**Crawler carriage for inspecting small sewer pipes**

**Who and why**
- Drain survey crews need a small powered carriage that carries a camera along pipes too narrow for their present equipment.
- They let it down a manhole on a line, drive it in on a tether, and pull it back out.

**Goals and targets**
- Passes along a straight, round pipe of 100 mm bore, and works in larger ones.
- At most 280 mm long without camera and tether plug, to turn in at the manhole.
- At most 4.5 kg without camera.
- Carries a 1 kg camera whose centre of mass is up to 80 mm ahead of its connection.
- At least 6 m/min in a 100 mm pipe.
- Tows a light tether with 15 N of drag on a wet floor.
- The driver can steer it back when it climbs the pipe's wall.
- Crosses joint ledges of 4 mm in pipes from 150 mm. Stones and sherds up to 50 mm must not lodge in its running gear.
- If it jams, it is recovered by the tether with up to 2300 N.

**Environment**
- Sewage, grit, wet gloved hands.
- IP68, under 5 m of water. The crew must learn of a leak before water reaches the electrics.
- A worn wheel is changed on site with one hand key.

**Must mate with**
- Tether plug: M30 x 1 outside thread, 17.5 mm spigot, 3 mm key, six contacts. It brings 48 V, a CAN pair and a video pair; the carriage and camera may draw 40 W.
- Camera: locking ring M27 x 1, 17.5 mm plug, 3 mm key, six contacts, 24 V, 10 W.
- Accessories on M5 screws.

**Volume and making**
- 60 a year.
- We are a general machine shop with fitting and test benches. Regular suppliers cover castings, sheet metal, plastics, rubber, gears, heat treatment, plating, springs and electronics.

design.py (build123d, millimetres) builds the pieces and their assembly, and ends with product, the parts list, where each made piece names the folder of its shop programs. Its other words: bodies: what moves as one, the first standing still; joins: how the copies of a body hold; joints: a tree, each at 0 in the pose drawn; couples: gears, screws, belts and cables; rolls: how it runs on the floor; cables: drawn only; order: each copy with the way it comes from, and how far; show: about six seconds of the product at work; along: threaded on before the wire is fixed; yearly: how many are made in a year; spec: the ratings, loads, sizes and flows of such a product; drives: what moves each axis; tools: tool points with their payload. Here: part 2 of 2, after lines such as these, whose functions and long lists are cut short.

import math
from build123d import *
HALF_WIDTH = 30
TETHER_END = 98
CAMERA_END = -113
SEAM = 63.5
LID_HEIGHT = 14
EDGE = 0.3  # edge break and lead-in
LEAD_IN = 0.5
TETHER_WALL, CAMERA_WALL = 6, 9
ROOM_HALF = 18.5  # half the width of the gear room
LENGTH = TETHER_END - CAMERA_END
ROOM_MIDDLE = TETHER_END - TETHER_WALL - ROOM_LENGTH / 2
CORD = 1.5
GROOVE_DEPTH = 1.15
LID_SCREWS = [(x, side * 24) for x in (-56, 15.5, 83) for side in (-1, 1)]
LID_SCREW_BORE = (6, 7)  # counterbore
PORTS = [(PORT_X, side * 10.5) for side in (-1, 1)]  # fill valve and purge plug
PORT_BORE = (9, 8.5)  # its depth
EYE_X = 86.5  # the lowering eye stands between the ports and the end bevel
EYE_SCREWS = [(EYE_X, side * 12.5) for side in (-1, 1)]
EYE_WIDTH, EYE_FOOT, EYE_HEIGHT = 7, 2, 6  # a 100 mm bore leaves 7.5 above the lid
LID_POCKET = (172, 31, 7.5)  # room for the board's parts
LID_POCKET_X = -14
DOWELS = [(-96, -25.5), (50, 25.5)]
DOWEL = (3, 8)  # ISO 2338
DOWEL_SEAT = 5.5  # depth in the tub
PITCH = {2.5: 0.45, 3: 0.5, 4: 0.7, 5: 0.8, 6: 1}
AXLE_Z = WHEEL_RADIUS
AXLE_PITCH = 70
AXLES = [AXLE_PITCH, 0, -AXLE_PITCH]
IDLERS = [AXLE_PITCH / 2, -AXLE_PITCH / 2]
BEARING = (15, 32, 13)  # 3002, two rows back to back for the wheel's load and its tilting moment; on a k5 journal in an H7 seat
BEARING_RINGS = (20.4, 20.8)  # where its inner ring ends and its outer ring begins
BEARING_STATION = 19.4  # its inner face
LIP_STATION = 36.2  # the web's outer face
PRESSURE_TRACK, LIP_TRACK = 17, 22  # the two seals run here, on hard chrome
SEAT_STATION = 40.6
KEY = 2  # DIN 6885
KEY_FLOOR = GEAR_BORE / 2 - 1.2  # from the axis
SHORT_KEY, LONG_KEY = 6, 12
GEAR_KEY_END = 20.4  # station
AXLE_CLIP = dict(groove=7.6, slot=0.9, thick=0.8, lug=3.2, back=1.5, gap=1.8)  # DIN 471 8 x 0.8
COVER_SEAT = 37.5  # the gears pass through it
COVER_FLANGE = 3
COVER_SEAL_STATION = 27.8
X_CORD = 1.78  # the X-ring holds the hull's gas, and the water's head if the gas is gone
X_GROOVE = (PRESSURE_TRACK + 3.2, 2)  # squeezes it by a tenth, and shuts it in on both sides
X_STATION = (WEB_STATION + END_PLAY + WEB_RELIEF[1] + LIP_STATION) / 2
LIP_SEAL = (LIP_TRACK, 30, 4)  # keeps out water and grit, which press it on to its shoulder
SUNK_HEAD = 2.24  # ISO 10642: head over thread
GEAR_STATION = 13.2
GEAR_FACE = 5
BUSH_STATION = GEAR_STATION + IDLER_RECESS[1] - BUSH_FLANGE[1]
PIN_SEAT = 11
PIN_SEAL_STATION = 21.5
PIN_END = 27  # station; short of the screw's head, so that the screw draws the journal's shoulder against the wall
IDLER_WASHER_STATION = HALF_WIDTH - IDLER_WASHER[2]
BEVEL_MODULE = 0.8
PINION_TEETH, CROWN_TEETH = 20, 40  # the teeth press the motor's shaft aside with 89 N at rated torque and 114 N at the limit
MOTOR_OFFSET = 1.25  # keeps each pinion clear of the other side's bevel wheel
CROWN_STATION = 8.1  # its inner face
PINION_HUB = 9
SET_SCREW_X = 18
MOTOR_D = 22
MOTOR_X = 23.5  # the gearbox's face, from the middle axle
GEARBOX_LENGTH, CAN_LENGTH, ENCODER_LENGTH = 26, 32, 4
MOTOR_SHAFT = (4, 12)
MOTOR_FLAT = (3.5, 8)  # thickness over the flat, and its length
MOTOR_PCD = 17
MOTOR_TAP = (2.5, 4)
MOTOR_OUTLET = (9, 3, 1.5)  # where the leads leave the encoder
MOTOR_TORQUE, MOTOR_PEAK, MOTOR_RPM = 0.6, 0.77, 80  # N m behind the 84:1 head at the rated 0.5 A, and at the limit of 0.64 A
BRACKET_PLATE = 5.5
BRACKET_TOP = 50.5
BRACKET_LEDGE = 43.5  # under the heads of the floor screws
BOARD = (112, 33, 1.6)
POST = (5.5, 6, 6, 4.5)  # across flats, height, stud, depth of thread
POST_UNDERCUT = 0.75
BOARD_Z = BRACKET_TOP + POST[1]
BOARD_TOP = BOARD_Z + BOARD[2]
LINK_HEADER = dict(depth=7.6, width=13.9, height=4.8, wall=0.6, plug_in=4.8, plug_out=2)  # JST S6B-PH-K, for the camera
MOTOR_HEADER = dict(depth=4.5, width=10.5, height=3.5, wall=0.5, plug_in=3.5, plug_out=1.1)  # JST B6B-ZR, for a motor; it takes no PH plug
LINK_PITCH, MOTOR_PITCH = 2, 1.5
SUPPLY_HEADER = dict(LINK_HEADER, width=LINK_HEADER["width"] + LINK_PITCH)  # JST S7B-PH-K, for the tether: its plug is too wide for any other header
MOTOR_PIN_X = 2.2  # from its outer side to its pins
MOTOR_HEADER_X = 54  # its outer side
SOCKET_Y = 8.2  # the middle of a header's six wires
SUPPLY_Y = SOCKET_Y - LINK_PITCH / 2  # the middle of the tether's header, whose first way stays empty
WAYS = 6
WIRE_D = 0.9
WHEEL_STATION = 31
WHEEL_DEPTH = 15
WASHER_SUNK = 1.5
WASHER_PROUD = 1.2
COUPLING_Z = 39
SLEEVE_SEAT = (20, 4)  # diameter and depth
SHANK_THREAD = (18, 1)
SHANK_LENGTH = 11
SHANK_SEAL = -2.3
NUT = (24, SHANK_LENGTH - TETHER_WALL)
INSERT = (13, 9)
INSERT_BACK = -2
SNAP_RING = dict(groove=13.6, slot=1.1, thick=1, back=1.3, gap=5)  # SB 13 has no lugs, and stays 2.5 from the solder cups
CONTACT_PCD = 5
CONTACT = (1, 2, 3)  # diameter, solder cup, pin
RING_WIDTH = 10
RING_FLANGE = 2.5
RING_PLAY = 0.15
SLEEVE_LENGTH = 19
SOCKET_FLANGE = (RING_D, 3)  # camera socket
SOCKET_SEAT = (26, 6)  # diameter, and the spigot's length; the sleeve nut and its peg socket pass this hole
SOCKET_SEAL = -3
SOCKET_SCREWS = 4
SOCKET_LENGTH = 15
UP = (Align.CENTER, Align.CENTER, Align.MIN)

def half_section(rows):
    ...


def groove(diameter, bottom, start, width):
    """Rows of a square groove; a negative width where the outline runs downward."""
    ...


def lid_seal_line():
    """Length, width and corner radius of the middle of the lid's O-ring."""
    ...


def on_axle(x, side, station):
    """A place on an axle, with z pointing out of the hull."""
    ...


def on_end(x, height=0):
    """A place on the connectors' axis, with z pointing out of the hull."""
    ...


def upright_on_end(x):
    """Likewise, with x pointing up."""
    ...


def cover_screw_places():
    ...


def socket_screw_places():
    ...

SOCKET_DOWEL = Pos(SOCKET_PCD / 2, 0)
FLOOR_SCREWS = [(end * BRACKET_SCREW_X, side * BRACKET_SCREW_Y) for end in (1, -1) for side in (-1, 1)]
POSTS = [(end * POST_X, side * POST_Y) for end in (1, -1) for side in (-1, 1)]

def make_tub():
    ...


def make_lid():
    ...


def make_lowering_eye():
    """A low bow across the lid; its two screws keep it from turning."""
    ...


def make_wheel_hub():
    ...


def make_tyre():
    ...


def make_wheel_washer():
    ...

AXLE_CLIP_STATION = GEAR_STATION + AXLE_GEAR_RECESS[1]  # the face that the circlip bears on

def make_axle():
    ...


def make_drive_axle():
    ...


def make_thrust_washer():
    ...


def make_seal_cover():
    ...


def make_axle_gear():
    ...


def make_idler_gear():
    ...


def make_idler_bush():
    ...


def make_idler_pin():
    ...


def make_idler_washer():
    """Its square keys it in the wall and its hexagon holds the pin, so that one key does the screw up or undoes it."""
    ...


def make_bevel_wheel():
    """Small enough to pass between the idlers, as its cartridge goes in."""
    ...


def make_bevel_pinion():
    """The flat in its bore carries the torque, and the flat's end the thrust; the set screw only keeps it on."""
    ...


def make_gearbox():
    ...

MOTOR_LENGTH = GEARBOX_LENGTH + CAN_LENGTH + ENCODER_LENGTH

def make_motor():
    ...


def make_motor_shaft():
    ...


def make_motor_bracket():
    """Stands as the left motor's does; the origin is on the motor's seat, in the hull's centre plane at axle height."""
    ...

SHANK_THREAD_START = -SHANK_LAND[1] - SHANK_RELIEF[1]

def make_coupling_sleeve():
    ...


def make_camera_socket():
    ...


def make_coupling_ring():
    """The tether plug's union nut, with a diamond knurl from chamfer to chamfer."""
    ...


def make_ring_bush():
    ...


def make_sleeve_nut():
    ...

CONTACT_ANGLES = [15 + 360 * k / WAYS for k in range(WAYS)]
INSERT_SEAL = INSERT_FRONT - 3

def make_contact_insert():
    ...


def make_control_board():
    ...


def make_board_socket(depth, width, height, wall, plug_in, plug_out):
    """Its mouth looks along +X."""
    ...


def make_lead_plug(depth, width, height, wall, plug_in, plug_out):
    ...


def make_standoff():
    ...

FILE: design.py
# ---- Standard parts
def key_socket(across, depth, top):
    with BuildSketch(Plane.XY.offset(top)) as section:
        RegularPolygon(across / 2, 6, major_radius=False)
    extrude(section.sketch, amount=-depth, mode=Mode.SUBTRACT)


def make_cap_screw(size, length):
    head, key = {3: (5.5, 2.5), 5: (8.5, 4)}[size]
    with BuildPart() as screw:
        revolve(half_section([(0, -length), (size, -length, 0.12 * size), (size, 0), (head, 0), (head, size, 0.1 * size), (0, size)]), Axis.Z)
        key_socket(key, 0.55 * size, size)
    return screw.part


def make_sunk_screw(size, length):
    head, key = size * SUNK_HEAD, {3: 2, 6: 4}[size]
    with BuildPart() as screw:
        revolve(half_section([(0, -length), (size, -length, 0.1 * size), (size, (size - head) / 2), (head, 0, 0.05 * size), (0, 0)]), Axis.Z)
        key_socket(key, 0.4 * size, 0)
    return screw.part


def make_button_screw(size, length):
    head, height, key = {2.5: (4.7, 1.3, 1.5), 3: (5.7, 1.65, 2)}[size]
    with BuildPart() as screw:
        revolve(half_section([(0, -length), (size, -length, 0.12 * size), (size, 0), (head, 0), (head, 0.2 * height), (0.8 * head, 0.7 * height), (0.45 * head, height), (0, height)]), Axis.Z)
        key_socket(key, 0.6 * height, height)
    return screw.part


def make_set_screw():
    with BuildPart() as screw:
        revolve(half_section([(0, -3), (3, -3, 0.35), (3, 0), (0, 0)]), Axis.Z)
        key_socket(1.5, 1.2, 0)
    return screw.part


def make_fill_valve():
    """An M5 check valve under a screwed cap."""
    with BuildPart() as valve:
        revolve(half_section([(0, 5), (8, 5, LEAD_IN), *groove(8, 7.4, 2.8, -0.4), (8, 0), (5, 0), (5, -6, LEAD_IN), (2, -6), (2, 1), (0, 1)]), Axis.Z)
        key_socket(3, 2, 5)
    return valve.part


def make_ring(bore, outside, width, edge=0):
    with BuildPart() as ring:
        Cylinder(outside / 2, width, align=UP)
        if edge:
            chamfer(ring.edges().filter_by(GeomType.CIRCLE), edge)
        Hole(bore / 2)
    return ring.part


def make_dowel():
    with BuildPart() as pin:
        Cylinder(DOWEL[0] / 2, DOWEL[1], align=UP)
        chamfer(pin.edges().filter_by(GeomType.CIRCLE), EDGE)
    return pin.part


def make_key(length):
    """Lies along z with its underside on x = 0."""
    with BuildPart() as key:
        with BuildSketch(Plane.YZ):
            SlotOverall(length, KEY, rotation=90)
        extrude(amount=KEY)
        chamfer(key.faces().sort_by(Axis.X)[0].edges() + key.faces().sort_by(Axis.X)[-1].edges(), 0.2)
    return key.part


def make_o_ring(bore):
    with BuildPart() as ring:
        Torus((bore + CORD) / 2, CORD / 2)
    return ring.part


def make_lid_o_ring():
    length, width, radius = lid_seal_line()
    with BuildSketch() as course:
        RectangleRounded(length, width, radius)
    with BuildPart() as ring:
        path = course.wire()
        with BuildSketch(Plane(path @ 0, z_dir=path % 0)):
            Circle(CORD / 2)
        sweep(path=path)
    return ring.part


def make_lip_seal():
    """As fitted. Its back is on z = 0, and its sprung lip faces the water."""
    shaft, bore, width = LIP_SEAL
    shape = [(0.95, 0), (1, 0.1), (1, 0.9), (0.95, 1), (0.8, 1), (0.8, 0.28), (0.27, 0.28), (0.27, 0.5), (0.38, 0.6), (0.38, 0.75), (0.2, 0.9), (0, 0.72), (0.12, 0.3), (0.12, 0.1), (0.2, 0)]
    with BuildPart() as seal:
        revolve(half_section([(shaft + across * (bore - shaft), along * width) for across, along in shape]), Axis.Z)
    return seal.part


def make_x_ring():
    lobe = X_CORD / 5
    with BuildPart() as ring:
        with BuildSketch(Plane.XZ):
            with Locations(((PRESSURE_TRACK + X_GROOVE[0]) / 4, 0)):
                Rectangle(X_CORD - 1.2 * lobe, X_CORD - 1.2 * lobe)
                with GridLocations(X_CORD - 2 * lobe, X_CORD - 2 * lobe, 2, 2):
                    Circle(lobe)
        revolve(axis=Axis.Z)
    return ring.part


def make_shaft_circlip(groove, slot, thick, lug, back, gap):
    inner, wide, hole = groove / 2, 2.4, 1.2
    across = (gap + wide) / 2
    with BuildPart() as clip:
        with BuildSketch():
            with Locations((0, 0.2 * back)):
                Circle(inner + 0.8 * back)
            with Locations((-across, -0.6 * inner), (across, -0.6 * inner)):
                Rectangle(wide, inner + lug, align=(Align.CENTER, Align.MAX))
            Circle(inner + lug, mode=Mode.INTERSECT)
            Circle(inner, mode=Mode.SUBTRACT)
            Rectangle(gap, inner + 2 * lug, align=(Align.CENTER, Align.MAX), mode=Mode.SUBTRACT)
            with Locations(*[(side * across, -math.sqrt((inner + lug - hole) ** 2 - across**2)) for side in (-1, 1)]):
                Circle(hole / 2, mode=Mode.SUBTRACT)
        extrude(amount=-thick)
    return clip.part


def make_snap_ring(groove, slot, thick, back, gap):
    with BuildPart() as ring:
        with BuildSketch():
            Circle(groove / 2)
            Circle(groove / 2 - back, mode=Mode.SUBTRACT)
            Rectangle(gap, groove, align=(Align.CENTER, Align.MAX), mode=Mode.SUBTRACT)
        extrude(amount=-thick)
    return ring.part


# ---- Places; left before right, and from the tether end on
SIDES = {"left": -1, "right": 1}
ENDS = (TETHER_END, CAMERA_END)
HALVES = (Rot(0, 0, 0), Rot(0, 0, 180))  # the right drive is the left one turned round
LID_TOP = SEAM + LID_HEIGHT
PORT_FLOOR = LID_TOP - PORT_BORE[1]
SEALING_RING = (5.1, 8, 1)  # under the valve and the plug
MOTOR_SEAT = Location(Plane((MOTOR_X, -MOTOR_OFFSET, AXLE_Z), x_dir=(0, 1, 0), z_dir=(-1, 0, 0)))
PINION_APEX = Location(Plane((0, -MOTOR_OFFSET, AXLE_Z), x_dir=(0, 1, 0), z_dir=(1, 0, 0)))
SUPPLY_PLACE = Pos(BOARD[0] / 2, SUPPLY_Y, BOARD_TOP)
LINK_PLACE = HALVES[1] * Pos(BOARD[0] / 2, SOCKET_Y, BOARD_TOP)
MOTOR_PLUG_PLACES = [half * Pos(MOTOR_HEADER_X, -SOCKET_Y, BOARD_TOP + MOTOR_HEADER["depth"]) * Rot(0, -90, 0) for half in HALVES]
FACE_SEAL = CORD / 2 - GROOVE_DEPTH  # middle of an O-ring that lies in a face groove


def along(xs, station):
    return [on_axle(x, side, station) for side in SIDES.values() for x in xs]


if __name__ == "__main__":
    tyre, hub, washer, cover = make_tyre(), make_wheel_hub(), make_wheel_washer(), make_seal_cover()
    axle, drive_axle, axle_gear, idler_gear = make_axle(), make_drive_axle(), make_axle_gear(), make_idler_gear()
    idler_bush, idler_pin, bevel_wheel, bevel_pinion = make_idler_bush(), make_idler_pin(), make_bevel_wheel(), make_bevel_pinion()
    bracket, gearbox, motor, motor_shaft = make_motor_bracket(), make_gearbox(), make_motor(), make_motor_shaft()
    inner_ring, outer_ring = make_ring(BEARING[0], BEARING_RINGS[0], BEARING[2]), make_ring(BEARING_RINGS[1], *BEARING[1:], EDGE)
    thrust_washer, idler_washer = make_thrust_washer(), make_idler_washer()
    axle_clip, snap_ring, sealing_ring = make_shaft_circlip(**AXLE_CLIP), make_snap_ring(**SNAP_RING), make_ring(*SEALING_RING)
    short_key, long_key, lip_seal, x_ring, dowel = make_key(SHORT_KEY), make_key(LONG_KEY), make_lip_seal(), make_x_ring(), make_dowel()
    cover_o_ring, pin_o_ring, insert_o_ring = (make_o_ring(bore - 2 * GROOVE_DEPTH) for bore in (COVER_SEAT, PIN_SEAT, INSERT[0]))
    wheel_screw, idler_screw, flange_screw = make_sunk_screw(6, 12), make_sunk_screw(6, 10), make_sunk_screw(3, 8)
    lid_screw, floor_screw, motor_screw, board_screw = make_cap_screw(3, 14), make_cap_screw(3, 35), make_button_screw(2.5, 8), make_button_screw(3, 5)
    set_screw, eye_screw, standoff, insert = make_set_screw(), make_button_screw(3, 8), make_standoff(), make_contact_insert()
    motor_socket, motor_plug = make_board_socket(**MOTOR_HEADER), make_lead_plug(**MOTOR_HEADER)
    end_axles, camera_face = AXLES[::2], upright_on_end(CAMERA_END)
    assembly = Compound(children=[
        Location() * make_tub(),  # Tub-1
        Pos(0, 0, SEAM) * make_lid(),  # Lid-1
        Pos(ROOM_MIDDLE, 0, SEAM + FACE_SEAL) * make_lid_o_ring(),  # Lid O-ring-1
        *[Pos(x, y, SEAM - DOWEL_SEAT) * dowel for x, y in DOWELS],  # Dowel
        camera_face * SOCKET_DOWEL * Pos(0, 0, -DOWEL_SEAT) * dowel,  # Dowel-3
        *[Pos(x, y, LID_TOP - LID_SCREW_BORE[1]) * lid_screw for x, y in LID_SCREWS],  # Lid screw
        *[Pos(x, y, PORT_FLOOR) * sealing_ring for x, y in PORTS],  # Sealing ring
        Pos(*PORTS[0], PORT_FLOOR + SEALING_RING[2]) * make_fill_valve(),  # Fill valve-1
        Pos(*PORTS[1], PORT_FLOOR + SEALING_RING[2]) * make_cap_screw(5, 6),  # Purge plug-1
        Pos(EYE_X, 0, LID_TOP) * make_lowering_eye(),  # Lowering eye-1
        *[Pos(x, y, LID_TOP + EYE_FOOT) * eye_screw for x, y in EYE_SCREWS],  # Eye screw
        *[at * tyre for at in along(AXLES, WHEEL_STATION)],  # Tyre
        *[at * hub for at in along(AXLES, WHEEL_STATION)],  # Wheel hub
        *[at * washer for at in along(AXLES, WHEEL_STATION + WHEEL_DEPTH - WASHER_SUNK)],  # Wheel washer
        *[at * wheel_screw for at in along(AXLES, WHEEL_STATION + WHEEL_DEPTH + WASHER_PROUD)],  # Wheel screw
        *[at * axle for at in along(end_axles, 0)],  # Axle
        *[at * drive_axle for at in along([0], 0)],  # Drive axle
        *[at * Pos(KEY_FLOOR, 0) * short_key for at in along(end_axles, GEAR_KEY_END - SHORT_KEY / 2)],  # Gear key
        *[at * Pos(KEY_FLOOR, 0) * long_key for at in along([0], GEAR_KEY_END - LONG_KEY / 2)],  # Drive key
        *[on_axle(x, side, AXLE_CLIP_STATION if x else CROWN_STATION) * axle_clip for side in SIDES.values() for x in AXLES],  # Axle circlip
        *[at * inner_ring for at in along(AXLES, BEARING_STATION)],  # Wheel bearing inner ring
        *[at * outer_ring for at in along(AXLES, BEARING_STATION)],  # Wheel bearing outer ring
        *[at * thrust_washer for at in along(AXLES, LIP_STATION)],  # Thrust washer
        *[at * cover for at in along(AXLES, 0)],  # Seal cover
        *[at * cover_o_ring for at in along(AXLES, COVER_SEAL_STATION)],  # Cover O-ring
        *[at * x_ring for at in along(AXLES, X_STATION)],  # Pressure seal
        *[at * lip_seal for at in along(AXLES, LIP_STATION)],  # Lip seal
        *[at * hole * flange_screw for at in along(AXLES, HALF_WIDTH + COVER_FLANGE) for hole in cover_screw_places()],  # Cover screw
        *[at * axle_gear for at in along(AXLES, GEAR_STATION)],  # Axle gear
        *[at * idler_gear for at in along(IDLERS, GEAR_STATION)],  # Idler gear
        *[at * idler_bush for at in along(IDLERS, BUSH_STATION)],  # Idler bush
        *[at * idler_pin for at in along(IDLERS, 0)],  # Idler pin
        *[at * pin_o_ring for at in along(IDLERS, PIN_SEAL_STATION)],  # Pin O-ring
        *[at * idler_washer for at in along(IDLERS, IDLER_WASHER_STATION)],  # Idler washer
        *[at * idler_screw for at in along(IDLERS, HALF_WIDTH)],  # Idler screw
        *[at * bevel_wheel for at in along([0], MOTOR_OFFSET)],  # Bevel wheel
        *[half * PINION_APEX * bevel_pinion for half in HALVES],  # Bevel pinion
        *[half * PINION_APEX * Location((MOTOR_FLAT[0] - MOTOR_SHAFT[0] / 2 + 3, 0, SET_SCREW_X), (0, 90, 0)) * set_screw for half in HALVES],  # Set screw
        *[half * Pos(MOTOR_X, 0, AXLE_Z) * bracket for half in HALVES],  # Motor bracket
        *[half * MOTOR_SEAT * gearbox for half in HALVES],  # Gearbox
        *[half * MOTOR_SEAT * motor for half in HALVES],  # Motor
        *[half * MOTOR_SEAT * motor_shaft for half in HALVES],  # Motor shaft
        *[half * MOTOR_SEAT * Pos(0, side * MOTOR_PCD / 2, BRACKET_PLATE) * motor_screw for half in HALVES for side in (-1, 1)],  # Motor screw
        *[Pos(x, y, BRACKET_LEDGE) * floor_screw for x, y in FLOOR_SCREWS],  # Floor screw
        *[Pos(x, y, BRACKET_TOP) * standoff for x, y in POSTS],  # Standoff
        Pos(0, 0, BOARD_Z) * make_control_board(),  # Control board-1
        *[Pos(x, y, BOARD_TOP) * board_screw for x, y in POSTS],  # Board screw
        SUPPLY_PLACE * make_board_socket(**SUPPLY_HEADER),  # Supply socket-1
        SUPPLY_PLACE * make_lead_plug(**SUPPLY_HEADER),  # Supply plug-1
        LINK_PLACE * make_board_socket(**LINK_HEADER),  # Board socket-1
        LINK_PLACE * make_lead_plug(**LINK_HEADER),  # Lead plug-1
        *[at * motor_socket for at in MOTOR_PLUG_PLACES],  # Motor socket
        *[at * motor_plug for at in MOTOR_PLUG_PLACES],  # Motor plug
        upright_on_end(TETHER_END) * make_coupling_sleeve(),  # Coupling sleeve-1
        on_end(TETHER_END, RING_PLAY) * make_coupling_ring(),  # Coupling ring-1
        on_end(TETHER_END, 2 * RING_PLAY) * make_ring_bush(),  # Ring bush-1
        on_end(TETHER_END, -TETHER_WALL) * Rot(180, 0, 0) * make_sleeve_nut(),  # Sleeve nut-1
        on_end(TETHER_END, SHANK_SEAL) * make_o_ring(SLEEVE_SEAT[0] - 2 * GROOVE_DEPTH),  # Shank O-ring-1
        camera_face * make_camera_socket(),  # Camera socket-1
        on_end(CAMERA_END, SOCKET_SEAL) * make_o_ring(SOCKET_SEAT[0] - 2 * GROOVE_DEPTH),  # Socket O-ring-1
        *[camera_face * hole * Pos(0, 0, SOCKET_FLANGE[1]) * flange_screw for hole in socket_screw_places()],  # Socket screw
        *[on_end(x) * insert for x in ENDS],  # Contact insert
        *[on_end(x, INSERT_SEAL) * insert_o_ring for x in ENDS],  # Insert O-ring
        *[on_end(x, INSERT_BACK) * snap_ring for x in ENDS],  # Insert circlip
    ])


# ---- The product
def copies(name, *numbers):
    return [f"{name}-{number}" for number in numbers]


def every(name, count):
    return copies(name, *range(1, count + 1))


def made(folder, material, finish, **more):
    return {"folder": folder, "material": material, "finish": finish, **more}


def bought(name, material, finish, grams, **more):
    return {"bought": name, "material": material, "finish": finish, "grams": grams, **more}


def thread(male, size, pitch, start, end):
    return {"male": male, "d": size, "pitch": pitch, "from": list(start), "to": list(end)}


def o_ring(size, grams):
    return bought(f"O-ring {size} x {CORD}, NBR 70", "rubber NBR", "black rubber", grams)


def circlip(name, grams):
    return bought(name, "spring steel", "blackened spring steel", grams, flexible=True)


def stainless(name):
    return {"bought": name, "material": "stainless steel 316", "finish": "stainless steel"}


def put(names, way, travel):
    return {"put": names, "from": list(way), "travel": travel}


def group(name, *steps):
    return {"group": name, "steps": list(steps)}


ALUMINIUM, STAINLESS, GEAR_STEEL, BEARING_STEEL = "aluminium 6061-T6", "stainless steel 316", "case-hardening steel 16MnCr5", "bearing steel 100Cr6"
WHEEL_BEARING = "double-row angular contact ball bearing 3002-2RS, 15 x 32 x 13, 25 degrees, static rating 5.4 kN"
GEARMOTOR = f"precision planetary gear motor 22 mm, 24 V, 11 W, 84:1, {MOTOR_RPM} rpm, {MOTOR_TORQUE} N m, 0.5 A, ball bearings for 120 N radial, with encoder"
BEVEL_PAIR = f"straight bevel gear, module {BEVEL_MODULE}, hardened steel"
BEVEL_RATIO = CROWN_TEETH / PINION_TEETH
SHANK = thread(True, *SHANK_THREAD, (0, 0, SHANK_THREAD_START), (0, 0, -SHANK_LENGTH))
ABOVE, TOWARD_TETHER, TOWARD_CAMERA = (0, 0, 1), (1, 0, 0), (-1, 0, 0)

pieces = {
    "Tub": made("tub", ALUMINIUM, "satin nickel"),
    "Lid": made("lid", ALUMINIUM, "satin nickel"),
    "Lowering eye": made("lowering_eye", STAINLESS, "stainless steel"),
    "Motor bracket": made("motor_bracket", ALUMINIUM, "aluminium"),
    "Tyre": made("tyre", "rubber NBR", "black rubber"),
    "Wheel hub": made("wheel_hub", STAINLESS, "stainless steel"),
    "Wheel washer": made("wheel_washer", STAINLESS, "stainless steel"),
    "Idler washer": made("idler_washer", STAINLESS, "stainless steel"),
    "Axle": made("axle", STAINLESS, "stainless steel"),
    "Drive axle": made("drive_axle", STAINLESS, "stainless steel"),
    "Thrust washer": made("thrust_washer", "phosphor bronze", "bronze"),  # in the grease between the two seals
    "Seal cover": made("seal_cover", STAINLESS, "stainless steel"),
    "Axle gear": made("axle_gear", GEAR_STEEL, "steel"),
    "Idler gear": made("idler_gear", GEAR_STEEL, "steel"),
    "Idler bush": made("idler_bush", "phosphor bronze", "bronze"),
    "Idler pin": made("idler_pin", STAINLESS, "stainless steel"),
    "Coupling sleeve": made("coupling_sleeve", STAINLESS, "stainless steel", threads=[SHANK]),
    "Coupling ring": made("coupling_ring", STAINLESS, "stainless steel"),
    "Ring bush": made("ring_bush", "phosphor bronze", "bronze"),  # keeps the ring from galling on the sleeve
    "Camera socket": made("camera_socket", STAINLESS, "stainless steel"),
    "Sleeve nut": made("sleeve_nut", "brass C360", "brass", threads=[thread(False, *SHANK_THREAD, (0, 0, 0), (0, 0, NUT[1]))]),
    "Control board": made("control_board", "FR4", "green"),
    "Gearbox": bought(GEARMOTOR, "steel", "steel", 52, threads=[thread(False, MOTOR_TAP[0], PITCH[2.5], (x, y, 0), (x, y, -MOTOR_TAP[1])) for r in (MOTOR_PCD / 2, -MOTOR_PCD / 2) for x, y in ((r, 0), (0, r))]),
    "Motor": bought(GEARMOTOR, "steel", "black paint", 64),
    "Motor shaft": bought(GEARMOTOR, "steel C45", "steel", 2),
    "Bevel wheel": bought(f"{BEVEL_PAIR}, {CROWN_TEETH} teeth, bore 8 with keyway", "steel C45", "steel", 15),
    "Bevel pinion": bought(f"{BEVEL_PAIR}, {PINION_TEETH} teeth, bore 4 with flat 3.5, tapped M3", "steel C45", "steel", 6, threads=[thread(False, 3, PITCH[3], (PINION_HUB / 2, 0, SET_SCREW_X), (MOTOR_FLAT[0] - MOTOR_SHAFT[0] / 2, 0, SET_SCREW_X))]),
    "Wheel bearing inner ring": bought(WHEEL_BEARING, BEARING_STEEL, "steel", 14),  # in the dry, behind both seals
    "Wheel bearing outer ring": bought(WHEEL_BEARING, BEARING_STEEL, "steel", 29),
    "Pressure seal": bought(f"X-ring 17.17 x {X_CORD} for a rotary shaft of {PRESSURE_TRACK}, NBR 80, 10 bar either way", "rubber NBR", "black rubber", 0.19),
    "Lip seal": bought("rotary shaft seal 22 x 30 x 4, type A, NBR, stainless spring", "rubber NBR", "black rubber", 2.2),
    "Lid O-ring": o_ring(147, 1.1),
    "Cover O-ring": o_ring(35, 0.25),
    "Pin O-ring": o_ring(8.5, 0.07),
    "Shank O-ring": o_ring(17.5, 0.13),
    "Socket O-ring": o_ring(23.5, 0.17),
    "Insert O-ring": o_ring(10.5, 0.1),
    "Sealing ring": bought("flat sealing ring 5 x 8 x 1, polyamide, for M5", "PA6", "white plastic", 0.03),
    "Fill valve": bought("miniature gas fill valve M5 with check valve and cap, 10 bar", STAINLESS, "stainless steel", 2.5, threads=[thread(True, 5, PITCH[5], (0, 0, 0), (0, 0, -6))]),
    "Purge plug": stainless("ISO4762 M5x6"),
    "Wheel screw": stainless("ISO10642 M6x12"),
    "Idler screw": stainless("ISO10642 M6x10"),
    "Cover screw": stainless("ISO10642 M3x8"),
    "Socket screw": stainless("ISO10642 M3x8"),
    "Lid screw": stainless("ISO4762 M3x14"),
    "Eye screw": stainless("ISO7380 M3x8"),
    "Floor screw": {"bought": "ISO4762 M3x35"},
    "Motor screw": {"bought": "ISO7380 M2.5x8"},
    "Board screw": {"bought": "ISO7380 M3x5"},
    "Set screw": {"bought": "ISO4026 M3x3"},
    "Dowel": stainless("ISO2338 3x8"),
    "Gear key": bought("parallel key DIN6885 A 2 x 2 x 6, steel C45", "steel C45", "bright steel", 0.17),
    "Drive key": bought("parallel key DIN6885 A 2 x 2 x 12, steel C45", "steel C45", "bright steel", 0.36),
    "Axle circlip": circlip("shaft circlip DIN 471 8 x 0.8, groove 7.6 x 0.9", 0.24),
    "Insert circlip": circlip("flat snap ring for bores SB 13, 1.3 x 1, groove 13.6 x 1.1", 0.34),
    "Standoff": bought("male-female hexagon standoff M3 x 6 + 6, 5.5 across flats, brass", "brass", "brass", 1.4, threads=[thread(True, 3, PITCH[3], (0, 0, -POST_UNDERCUT), (0, 0, -POST[2])), thread(False, 3, PITCH[3], (0, 0, POST[1]), (0, 0, POST[1] - POST[3]))]),
    "Contact insert": bought("sealed connector insert 13 mm, keyed, 6 gilded contacts with solder cups, 60 V, 3 A", "PEEK", "tan plastic", 2),
    "Supply socket": bought("JST S7B-PH-K side-entry header, 7 ways, 100 V, 2 A", "PA66", "white plastic", 0.45),
    "Supply plug": bought("JST PHR-7 plug with crimp contacts, 7 ways, 100 V, 2 A", "PA66", "white plastic", 0.35),
    "Board socket": bought("JST S6B-PH-K side-entry header, 6 ways, 100 V, 2 A", "PA66", "white plastic", 0.4),
    "Lead plug": bought("JST PHR-6 plug with crimp contacts, 6 ways, 100 V, 2 A", "PA66", "white plastic", 0.3),
    "Motor socket": bought("JST B6B-ZR top-entry header, 6 ways, 50 V, 1 A", "PA66", "white plastic", 0.2),
    "Motor plug": bought("JST ZHR-6 plug with crimp contacts, 6 ways, 50 V, 1 A", "PA66", "white plastic", 0.15),
}

bodies = {"hull": ["Tub-1"], "coupling ring": ["Coupling ring-1"]}
joints = [{"name": "coupling ring", "type": "hinge", "on": "hull", "moves": "coupling ring", "at": [TETHER_END + RING_FLANGE / 2, 0, COUPLING_Z], "axis": [1, 0, 0]}]
joins = [[dowel_name, "Tub-1", "press"] for dowel_name in every("Dowel", 3)]  # m6 in H7 is only a tap fit
couples, drives, wheels = [], [], []
# Gears, bushes, thrust washers, seals and the wheels' hexagons are greased.
# The threads and dowel holes that water can reach are bare aluminium, and are sealed off from it:
# the lid's screws and the accessory mounts with jointing paste, the dowels and all other screws but the purge plug with medium thread locker.
order = [{"put": ["Tub-1"]}, put(every("Dowel", 2), ABOVE, 10), put(["Dowel-3"], TOWARD_CAMERA, 10)]
idler_steps, motor_steps, axle_steps, wheel_steps = [], [], [], []


def add_hinge(name, members, at, axis):
    bodies[name] = members
    joints.append({"name": name, "type": "hinge", "on": "hull", "moves": name, "at": list(at), "axis": list(axis)})


def connector(n, body, way, *rings):
    """Its insert is wired and fitted on the bench."""
    outside, inside = (way, 0, 0), (-way, 0, 0)
    joins.append([f"Insert circlip-{n}", body, "snap"])
    return [
        group(f"insert {n}", {"put": [f"Contact insert-{n}"]}, put([f"Insert O-ring-{n}"], outside, 10)),
        group(f"connector {n}", {"put": [body]}, put([f"@insert {n}"], inside, 25), put([f"Insert circlip-{n}"], inside, 12), *[put([name], inside, 25) for name in rings]),
        put([f"@connector {n}"], outside, 20),
    ]

# The nut comes through the camera socket's hole on a straight, hollow peg socket, and is tightened to 15 N m with thread locker.
order += connector(1, "Coupling sleeve-1", 1, "Shank O-ring-1", "Ring bush-1", "Coupling ring-1") + [put(["Sleeve nut-1"], TOWARD_CAMERA, LENGTH)]
order += connector(2, "Camera socket-1", -1, "Socket O-ring-1") + [put(every("Socket screw", SOCKET_SCREWS), TOWARD_CAMERA, 25)]

for s, (side_name, side) in enumerate(SIDES.items()):
    outside, inside = (0, side, 0), (0, -side, 0)
    for k, x in enumerate(IDLERS):
        n, name = 2 * s + k + 1, f"{side_name} idler {k + 1}"
        add_hinge(name, [f"Idler gear-{n}", f"Idler bush-{n}"], (x, side * (GEAR_STATION + GEAR_FACE / 2), AXLE_Z), (0, 1, 0))
        joins += [[f"Idler bush-{n}", f"Idler gear-{n}", "press"]]
        couples += [
            {"follows": name, "drive": f"{side_name} wheel 2", "ratio": -1, "between": [f"Idler gear-{n}", f"Axle gear-{3 * s + 2}"]},
            {"follows": f"{side_name} wheel {2 * k + 1}", "drive": name, "ratio": -1, "between": [f"Axle gear-{3 * s + 2 * k + 1}", f"Idler gear-{n}"]},
        ]
        idler_steps += [
            group(f"idler {n}", {"put": [f"Idler gear-{n}"]}, put([f"Idler bush-{n}"], inside, 10)),
            group(f"pin {n}", {"put": [f"Idler pin-{n}"]}, put([f"Pin O-ring-{n}"], outside, 10), put([f"@idler {n}"], outside, 20)),
            {"put": [f"@pin {n}"], "path": [[0, -side * (PIN_END - ROOM_HALF + 1), 0], [0, 0, SEAM]]},
            put([f"Idler washer-{n}"], outside, 8),
            put([f"Idler screw-{n}"], outside, 15),
        ]
    for k, x in enumerate(AXLES):
        n, name = 3 * s + k + 1, f"{side_name} wheel {k + 1}"
        shaft, key = (f"Axle-{2 * s + k // 2 + 1}", f"Gear key-{2 * s + k // 2 + 1}") if x else (f"Drive axle-{s + 1}", f"Drive key-{s + 1}")
        bearing = [f"Wheel bearing {ring} ring-{n}" for ring in ("inner", "outer")]
        gears = [f"Axle gear-{n}"] + ([] if x else [f"Bevel wheel-{s + 1}"])
        turning = [f"{piece}-{n}" for piece in ("Axle circlip", "Wheel hub", "Tyre", "Wheel washer", "Wheel screw")]
        add_hinge(name, [shaft, key, bearing[0], *gears, *turning], (x, side * (BEARING_STATION + BEARING[2] / 2), AXLE_Z), (0, 1, 0))
        wheels.append([name, f"Tyre-{n}"])
        # The cover's web holds the axle both ways: inward by the thrust washer, and outward by the bearing's outer ring, which slides in its seat.
        joins += [[bearing[0], shaft, "press"]]  # k5, 0.001 to 0.017 tight, but drawn size on size
        joins += [[key, shaft, "press"], [f"Axle circlip-{n}", shaft, "snap"]]
        joins += [[f"Tyre-{n}", f"Wheel hub-{n}", "overmould"], [f"Lip seal-{n}", f"Seal cover-{n}", "press"]]  # the seal's oversize is not drawn
        axle_steps += [
            group(f"axle {n}", {"put": [shaft]}, put([f"Thrust washer-{n}"], inside, 35), put([key], TOWARD_TETHER, 15)),
            group(
                f"cartridge {n}", {"put": [f"Seal cover-{n}"]}, put([f"Cover O-ring-{n}"], inside, 12), put([f"Pressure seal-{n}"], outside, 18), put([f"@axle {n}"], outside, 40),
                put([f"Lip seal-{n}"], outside, 12), put(bearing, inside, 30), *[put([part], inside, 20) for part in (*gears, f"Axle circlip-{n}")],
            ),
            put([f"@cartridge {n}"], outside, 30),
            put(copies("Cover screw", 3 * n - 2, 3 * n - 1, 3 * n), outside, 22),
        ]
        wheel_steps += [
            group(f"wheel {n}", {"put": [f"Wheel hub-{n}"]}, {"put": [f"Tyre-{n}"], "in_place": "poured"}),  # pressed and vulcanised on it
            put([f"@wheel {n}"], outside, 20),
            put([f"Wheel washer-{n}"], outside, 5),
            put([f"Wheel screw-{n}"], outside, 18),
        ]
    n, name = s + 1, f"{side_name} motor shaft"
    behind, ahead = (-side, 0, 0), (side, 0, 0)
    add_hinge(name, [f"Motor shaft-{n}", f"Bevel pinion-{n}", f"Set screw-{n}"], (-side * MOTOR_X, side * MOTOR_OFFSET, AXLE_Z), (1, 0, 0))
    couples.append({"follows": name, "drive": f"{side_name} wheel 2", "ratio": BEVEL_RATIO, "between": [f"Bevel pinion-{n}", f"Bevel wheel-{n}"]})
    # The bevel pair passes on 95 % of the torque.
    drives.append({"joint": f"{side_name} wheel 2", "by": [f"Gearbox-{n}", f"Motor shaft-{n}"], "rated": round(0.95 * BEVEL_RATIO * MOTOR_TORQUE, 2), "peak": round(0.95 * BEVEL_RATIO * MOTOR_PEAK, 2), "speed": 6 * MOTOR_RPM / BEVEL_RATIO})
    motor_steps += [
        group(f"pinion {n}", {"put": [f"Bevel pinion-{n}"]}, put([f"Set screw-{n}"], inside, 10)),
        group(
            f"drive {n}", {"put": [f"Motor bracket-{n}"]}, put([f"Gearbox-{n}", f"Motor-{n}", f"Motor shaft-{n}"], behind, 40), put(copies("Motor screw", 2 * n - 1, 2 * n), ahead, 15),
            put([f"@pinion {n}"], ahead, 12),
        ),
        put([f"@drive {n}"], ABOVE, SEAM),
        put(copies("Floor screw", 2 * n - 1, 2 * n), ABOVE, 60),
    ]

sockets, plugs = ["Supply socket-1", "Board socket-1", *every("Motor socket", 2)], ["Supply plug-1", "Lead plug-1", *every("Motor plug", 2)]
joins += [[socket, "Control board-1", "solder"] for socket in sockets]
joins += [[plug, socket, "press"] for plug, socket in zip(plugs, sockets)]  # a friction catch, pulled by hand
order += idler_steps + motor_steps + axle_steps + [
    put(every("Standoff", 4), ABOVE, 25),
    group("board", {"put": ["Control board-1"]}, put(sockets, ABOVE, 5)),
    put(["@board"], ABOVE, 15),
    put(every("Board screw", 4), ABOVE, 15),
    put(["Supply plug-1"], TOWARD_TETHER, 7),
    put(["Lead plug-1"], TOWARD_CAMERA, 7),
    put(every("Motor plug", 2), ABOVE, 7),
    put(["Lid O-ring-1"], ABOVE, 8),
    put(["Lid-1"], ABOVE, 15),
    put(every("Lid screw", 6), ABOVE, 25),
    put(["Lowering eye-1"], ABOVE, 15),
    put(every("Eye screw", 2), ABOVE, 15),
    put(every("Sealing ring", 2), ABOVE, 12),
    put(["Fill valve-1", "Purge plug-1"], ABOVE, 18),
] + wheel_steps


def leads(way):
    """The six wires from a connector and the six from a motor to the board, at the end that way points to.

    They come on the insert and the motor with their plugs crimped on, which pass the wall's hole and the sleeve nut.
    Each lead reaches only its own end of the board.
    """
    end = TETHER_END if way > 0 else CAMERA_END
    link_x, link_z = way * (BOARD[0] / 2 + LINK_HEADER["plug_out"]), BOARD_TOP + LINK_HEADER["height"] / 2
    motor_x, motor_z = way * (MOTOR_HEADER_X - MOTOR_PIN_X), BOARD_TOP + MOTOR_HEADER["depth"] + MOTOR_HEADER["plug_out"]
    inward, up, down = [-way, 0, 0], [0, 0, 1], [0, 0, -1]
    cups = sorted((CONTACT_PCD / 2 * math.cos(math.radians(angle)), CONTACT_PCD / 2 * math.sin(math.radians(angle))) for angle in CONTACT_ANGLES)
    wires = []
    for k, ((cup_y, cup_z), colour) in enumerate(zip(cups, ("red", "black", "yellow", "green", "white", "blue"))):
        place = k - (WAYS - 1) / 2
        cup = [end + way * (INSERT_BACK - CONTACT[1]), way * cup_y, COUPLING_Z + cup_z]
        rise = [end - way * (SHANK_LENGTH + WIRE_D), way * place * 1.1, COUPLING_Z + INSERT[0] / 2]
        link = [link_x, way * (SOCKET_Y + place * LINK_PITCH), link_z]
        outlet = [way * (MOTOR_X + MOTOR_LENGTH - ENCODER_LENGTH / 2), way * (place * 1.27 - MOTOR_OFFSET), AXLE_Z + MOTOR_D / 2 + MOTOR_OUTLET[2]]
        plug = [motor_x, way * (place * MOTOR_PITCH - SOCKET_Y), motor_z]
        arch = [motor_x + way * 5 * WIRE_D, plug[1], motor_z + 5 * WIRE_D]
        under_lid = [way * (LID_POCKET_X + LID_POCKET[0] / 2), (outlet[1] + plug[1]) / 2, BOARD_TOP]
        for course in ([(cup, inward), (rise, up), (link, inward)], [(outlet, up), (under_lid, [-way, 0, 1]), (arch, inward), (plug, down)]):
            wires.append({"d": WIRE_D, "finish": f"{colour} plastic", "through": [["hull", at, heading] for at, heading in course]})
    return wires


product = {
    "name": "Six-wheeled pipe inspection crawler carriage",
    "yearly": 60,
    "pieces": pieces,
    "bodies": bodies,
    "joins": joins,
    "joints": joints,
    "couples": couples,
    "drives": drives,
    "rolls": {"along": [-1, 0, 0], "wheels": wheels},
    "tools": [{"on": "Camera socket-1", "at": [CAMERA_END - SOCKET_LENGTH, 0, COUPLING_Z], "payload_kg": 1}],
    # Electrics. Every lead has six wires of 0.14 mm2 (2 A) and ends in a keyed plug on the control board;
    # the motors' plugs (1 A) are of a smaller series than those of tether and camera (2 A). The tether's plug has seven ways and fits J1 alone,
    # so that a board which lies the wrong way round cannot be connected to the 48 V.
    # 48 V, 2 A: from the surface unit, through the tether's insert, its lead and J1 to fuse F1 and the diodes D1 and D2.
    # 24 V, 2.5 A: from converter U1, for both bridges and, through F2 (0.75 A), J2 and its lead, for the camera's insert;
    # D5 clamps what the motors feed back.
    # U3 holds both motors together to 1 A, and to less if losses and logic take over 6 W.
    # 3.3 V, 0.6 A: from converter U2, for controller U3, CAN transceiver U4, the sensors and both encoders.
    # Left motor: bridge U5, limited to 0.64 A, by J3 and wires 1 and 2 of its lead; its encoder by wires 3 to 6 to U3.
    # Right motor and its encoder: the same by bridge U6 and J4. There are no brakes: the bridges short the windings,
    # and without power only the friction of gears and seals holds it.
    # Hull pressure sensor U7 and tilt sensor U8 stand on the board, on U3's I2C bus.
    # U4 works with up to 25 V of drop in the tether's return, and bears 60 V on either CAN wire.
    # Two-way TVS diodes guard both wires, D6 and D7 at J1 and D8 and D9 at J2; they stand off the 48 V, and break down under U4's limit.
    # CAN and video pass from J1 to J2. The stop button is on the surface unit; it cuts the 48 V, and so both drives.
    "cables": leads(1) + leads(-1),
    "order": order,
    "show": [
        {"move": {"coupling ring": 360}, "seconds": 0.8},
        {"move": {"roll": 160}, "seconds": 1.8},
        {"move": {"roll": 220}, "seconds": 1.2},
        {"move": {"roll": 0}, "seconds": 2.4},
    ],
    "spec": {
        "size": [TETHER_END + SLEEVE_LENGTH - CAMERA_END + SOCKET_LENGTH, 2 * (WHEEL_STATION + WHEEL_DEPTH + WASHER_PROUD), LID_TOP + EYE_HEIGHT],
        "grams": 3200,
        "volts": 48,
        "watts": 40,  # both motors at their rated load, and a camera of 10 W
        "ip": 68,
        "loads": [
            # Recovery by the tether: the bush's flange lies flat between ring and sleeve, and is pressed with 21 MPa on 110 mm2.
            {"on": "Coupling ring-1", "newtons": 2300, "way": [1, 0, 0], "at": [TETHER_END + RING_WIDTH, 0, COUPLING_Z]},
            # With all of it on one pair of wheels in a 100 mm pipe, each dome takes 1150 N across its axle and 1600 N along it, at radius 27.
            # The thrust washer takes the 1600 N. The bearing's two rows carry on lines 15 apart, and the inner row takes 2.4 kN at most, of its 2.7 kN.
            {"on": "Wheel hub-1", "newtons": 1970, "way": [0, 0.81, 0.58], "at": [AXLE_PITCH, -SEAT_STATION, AXLE_Z - 27]},
            {"in": "Tub-1", "bar": 1},  # filled through a regulator; the X-rings hold it, and the lip seals see none of it
            *[{"joint": drive["joint"], "newton_metres": drive["peak"]} for drive in drives],
        ],
    },
}
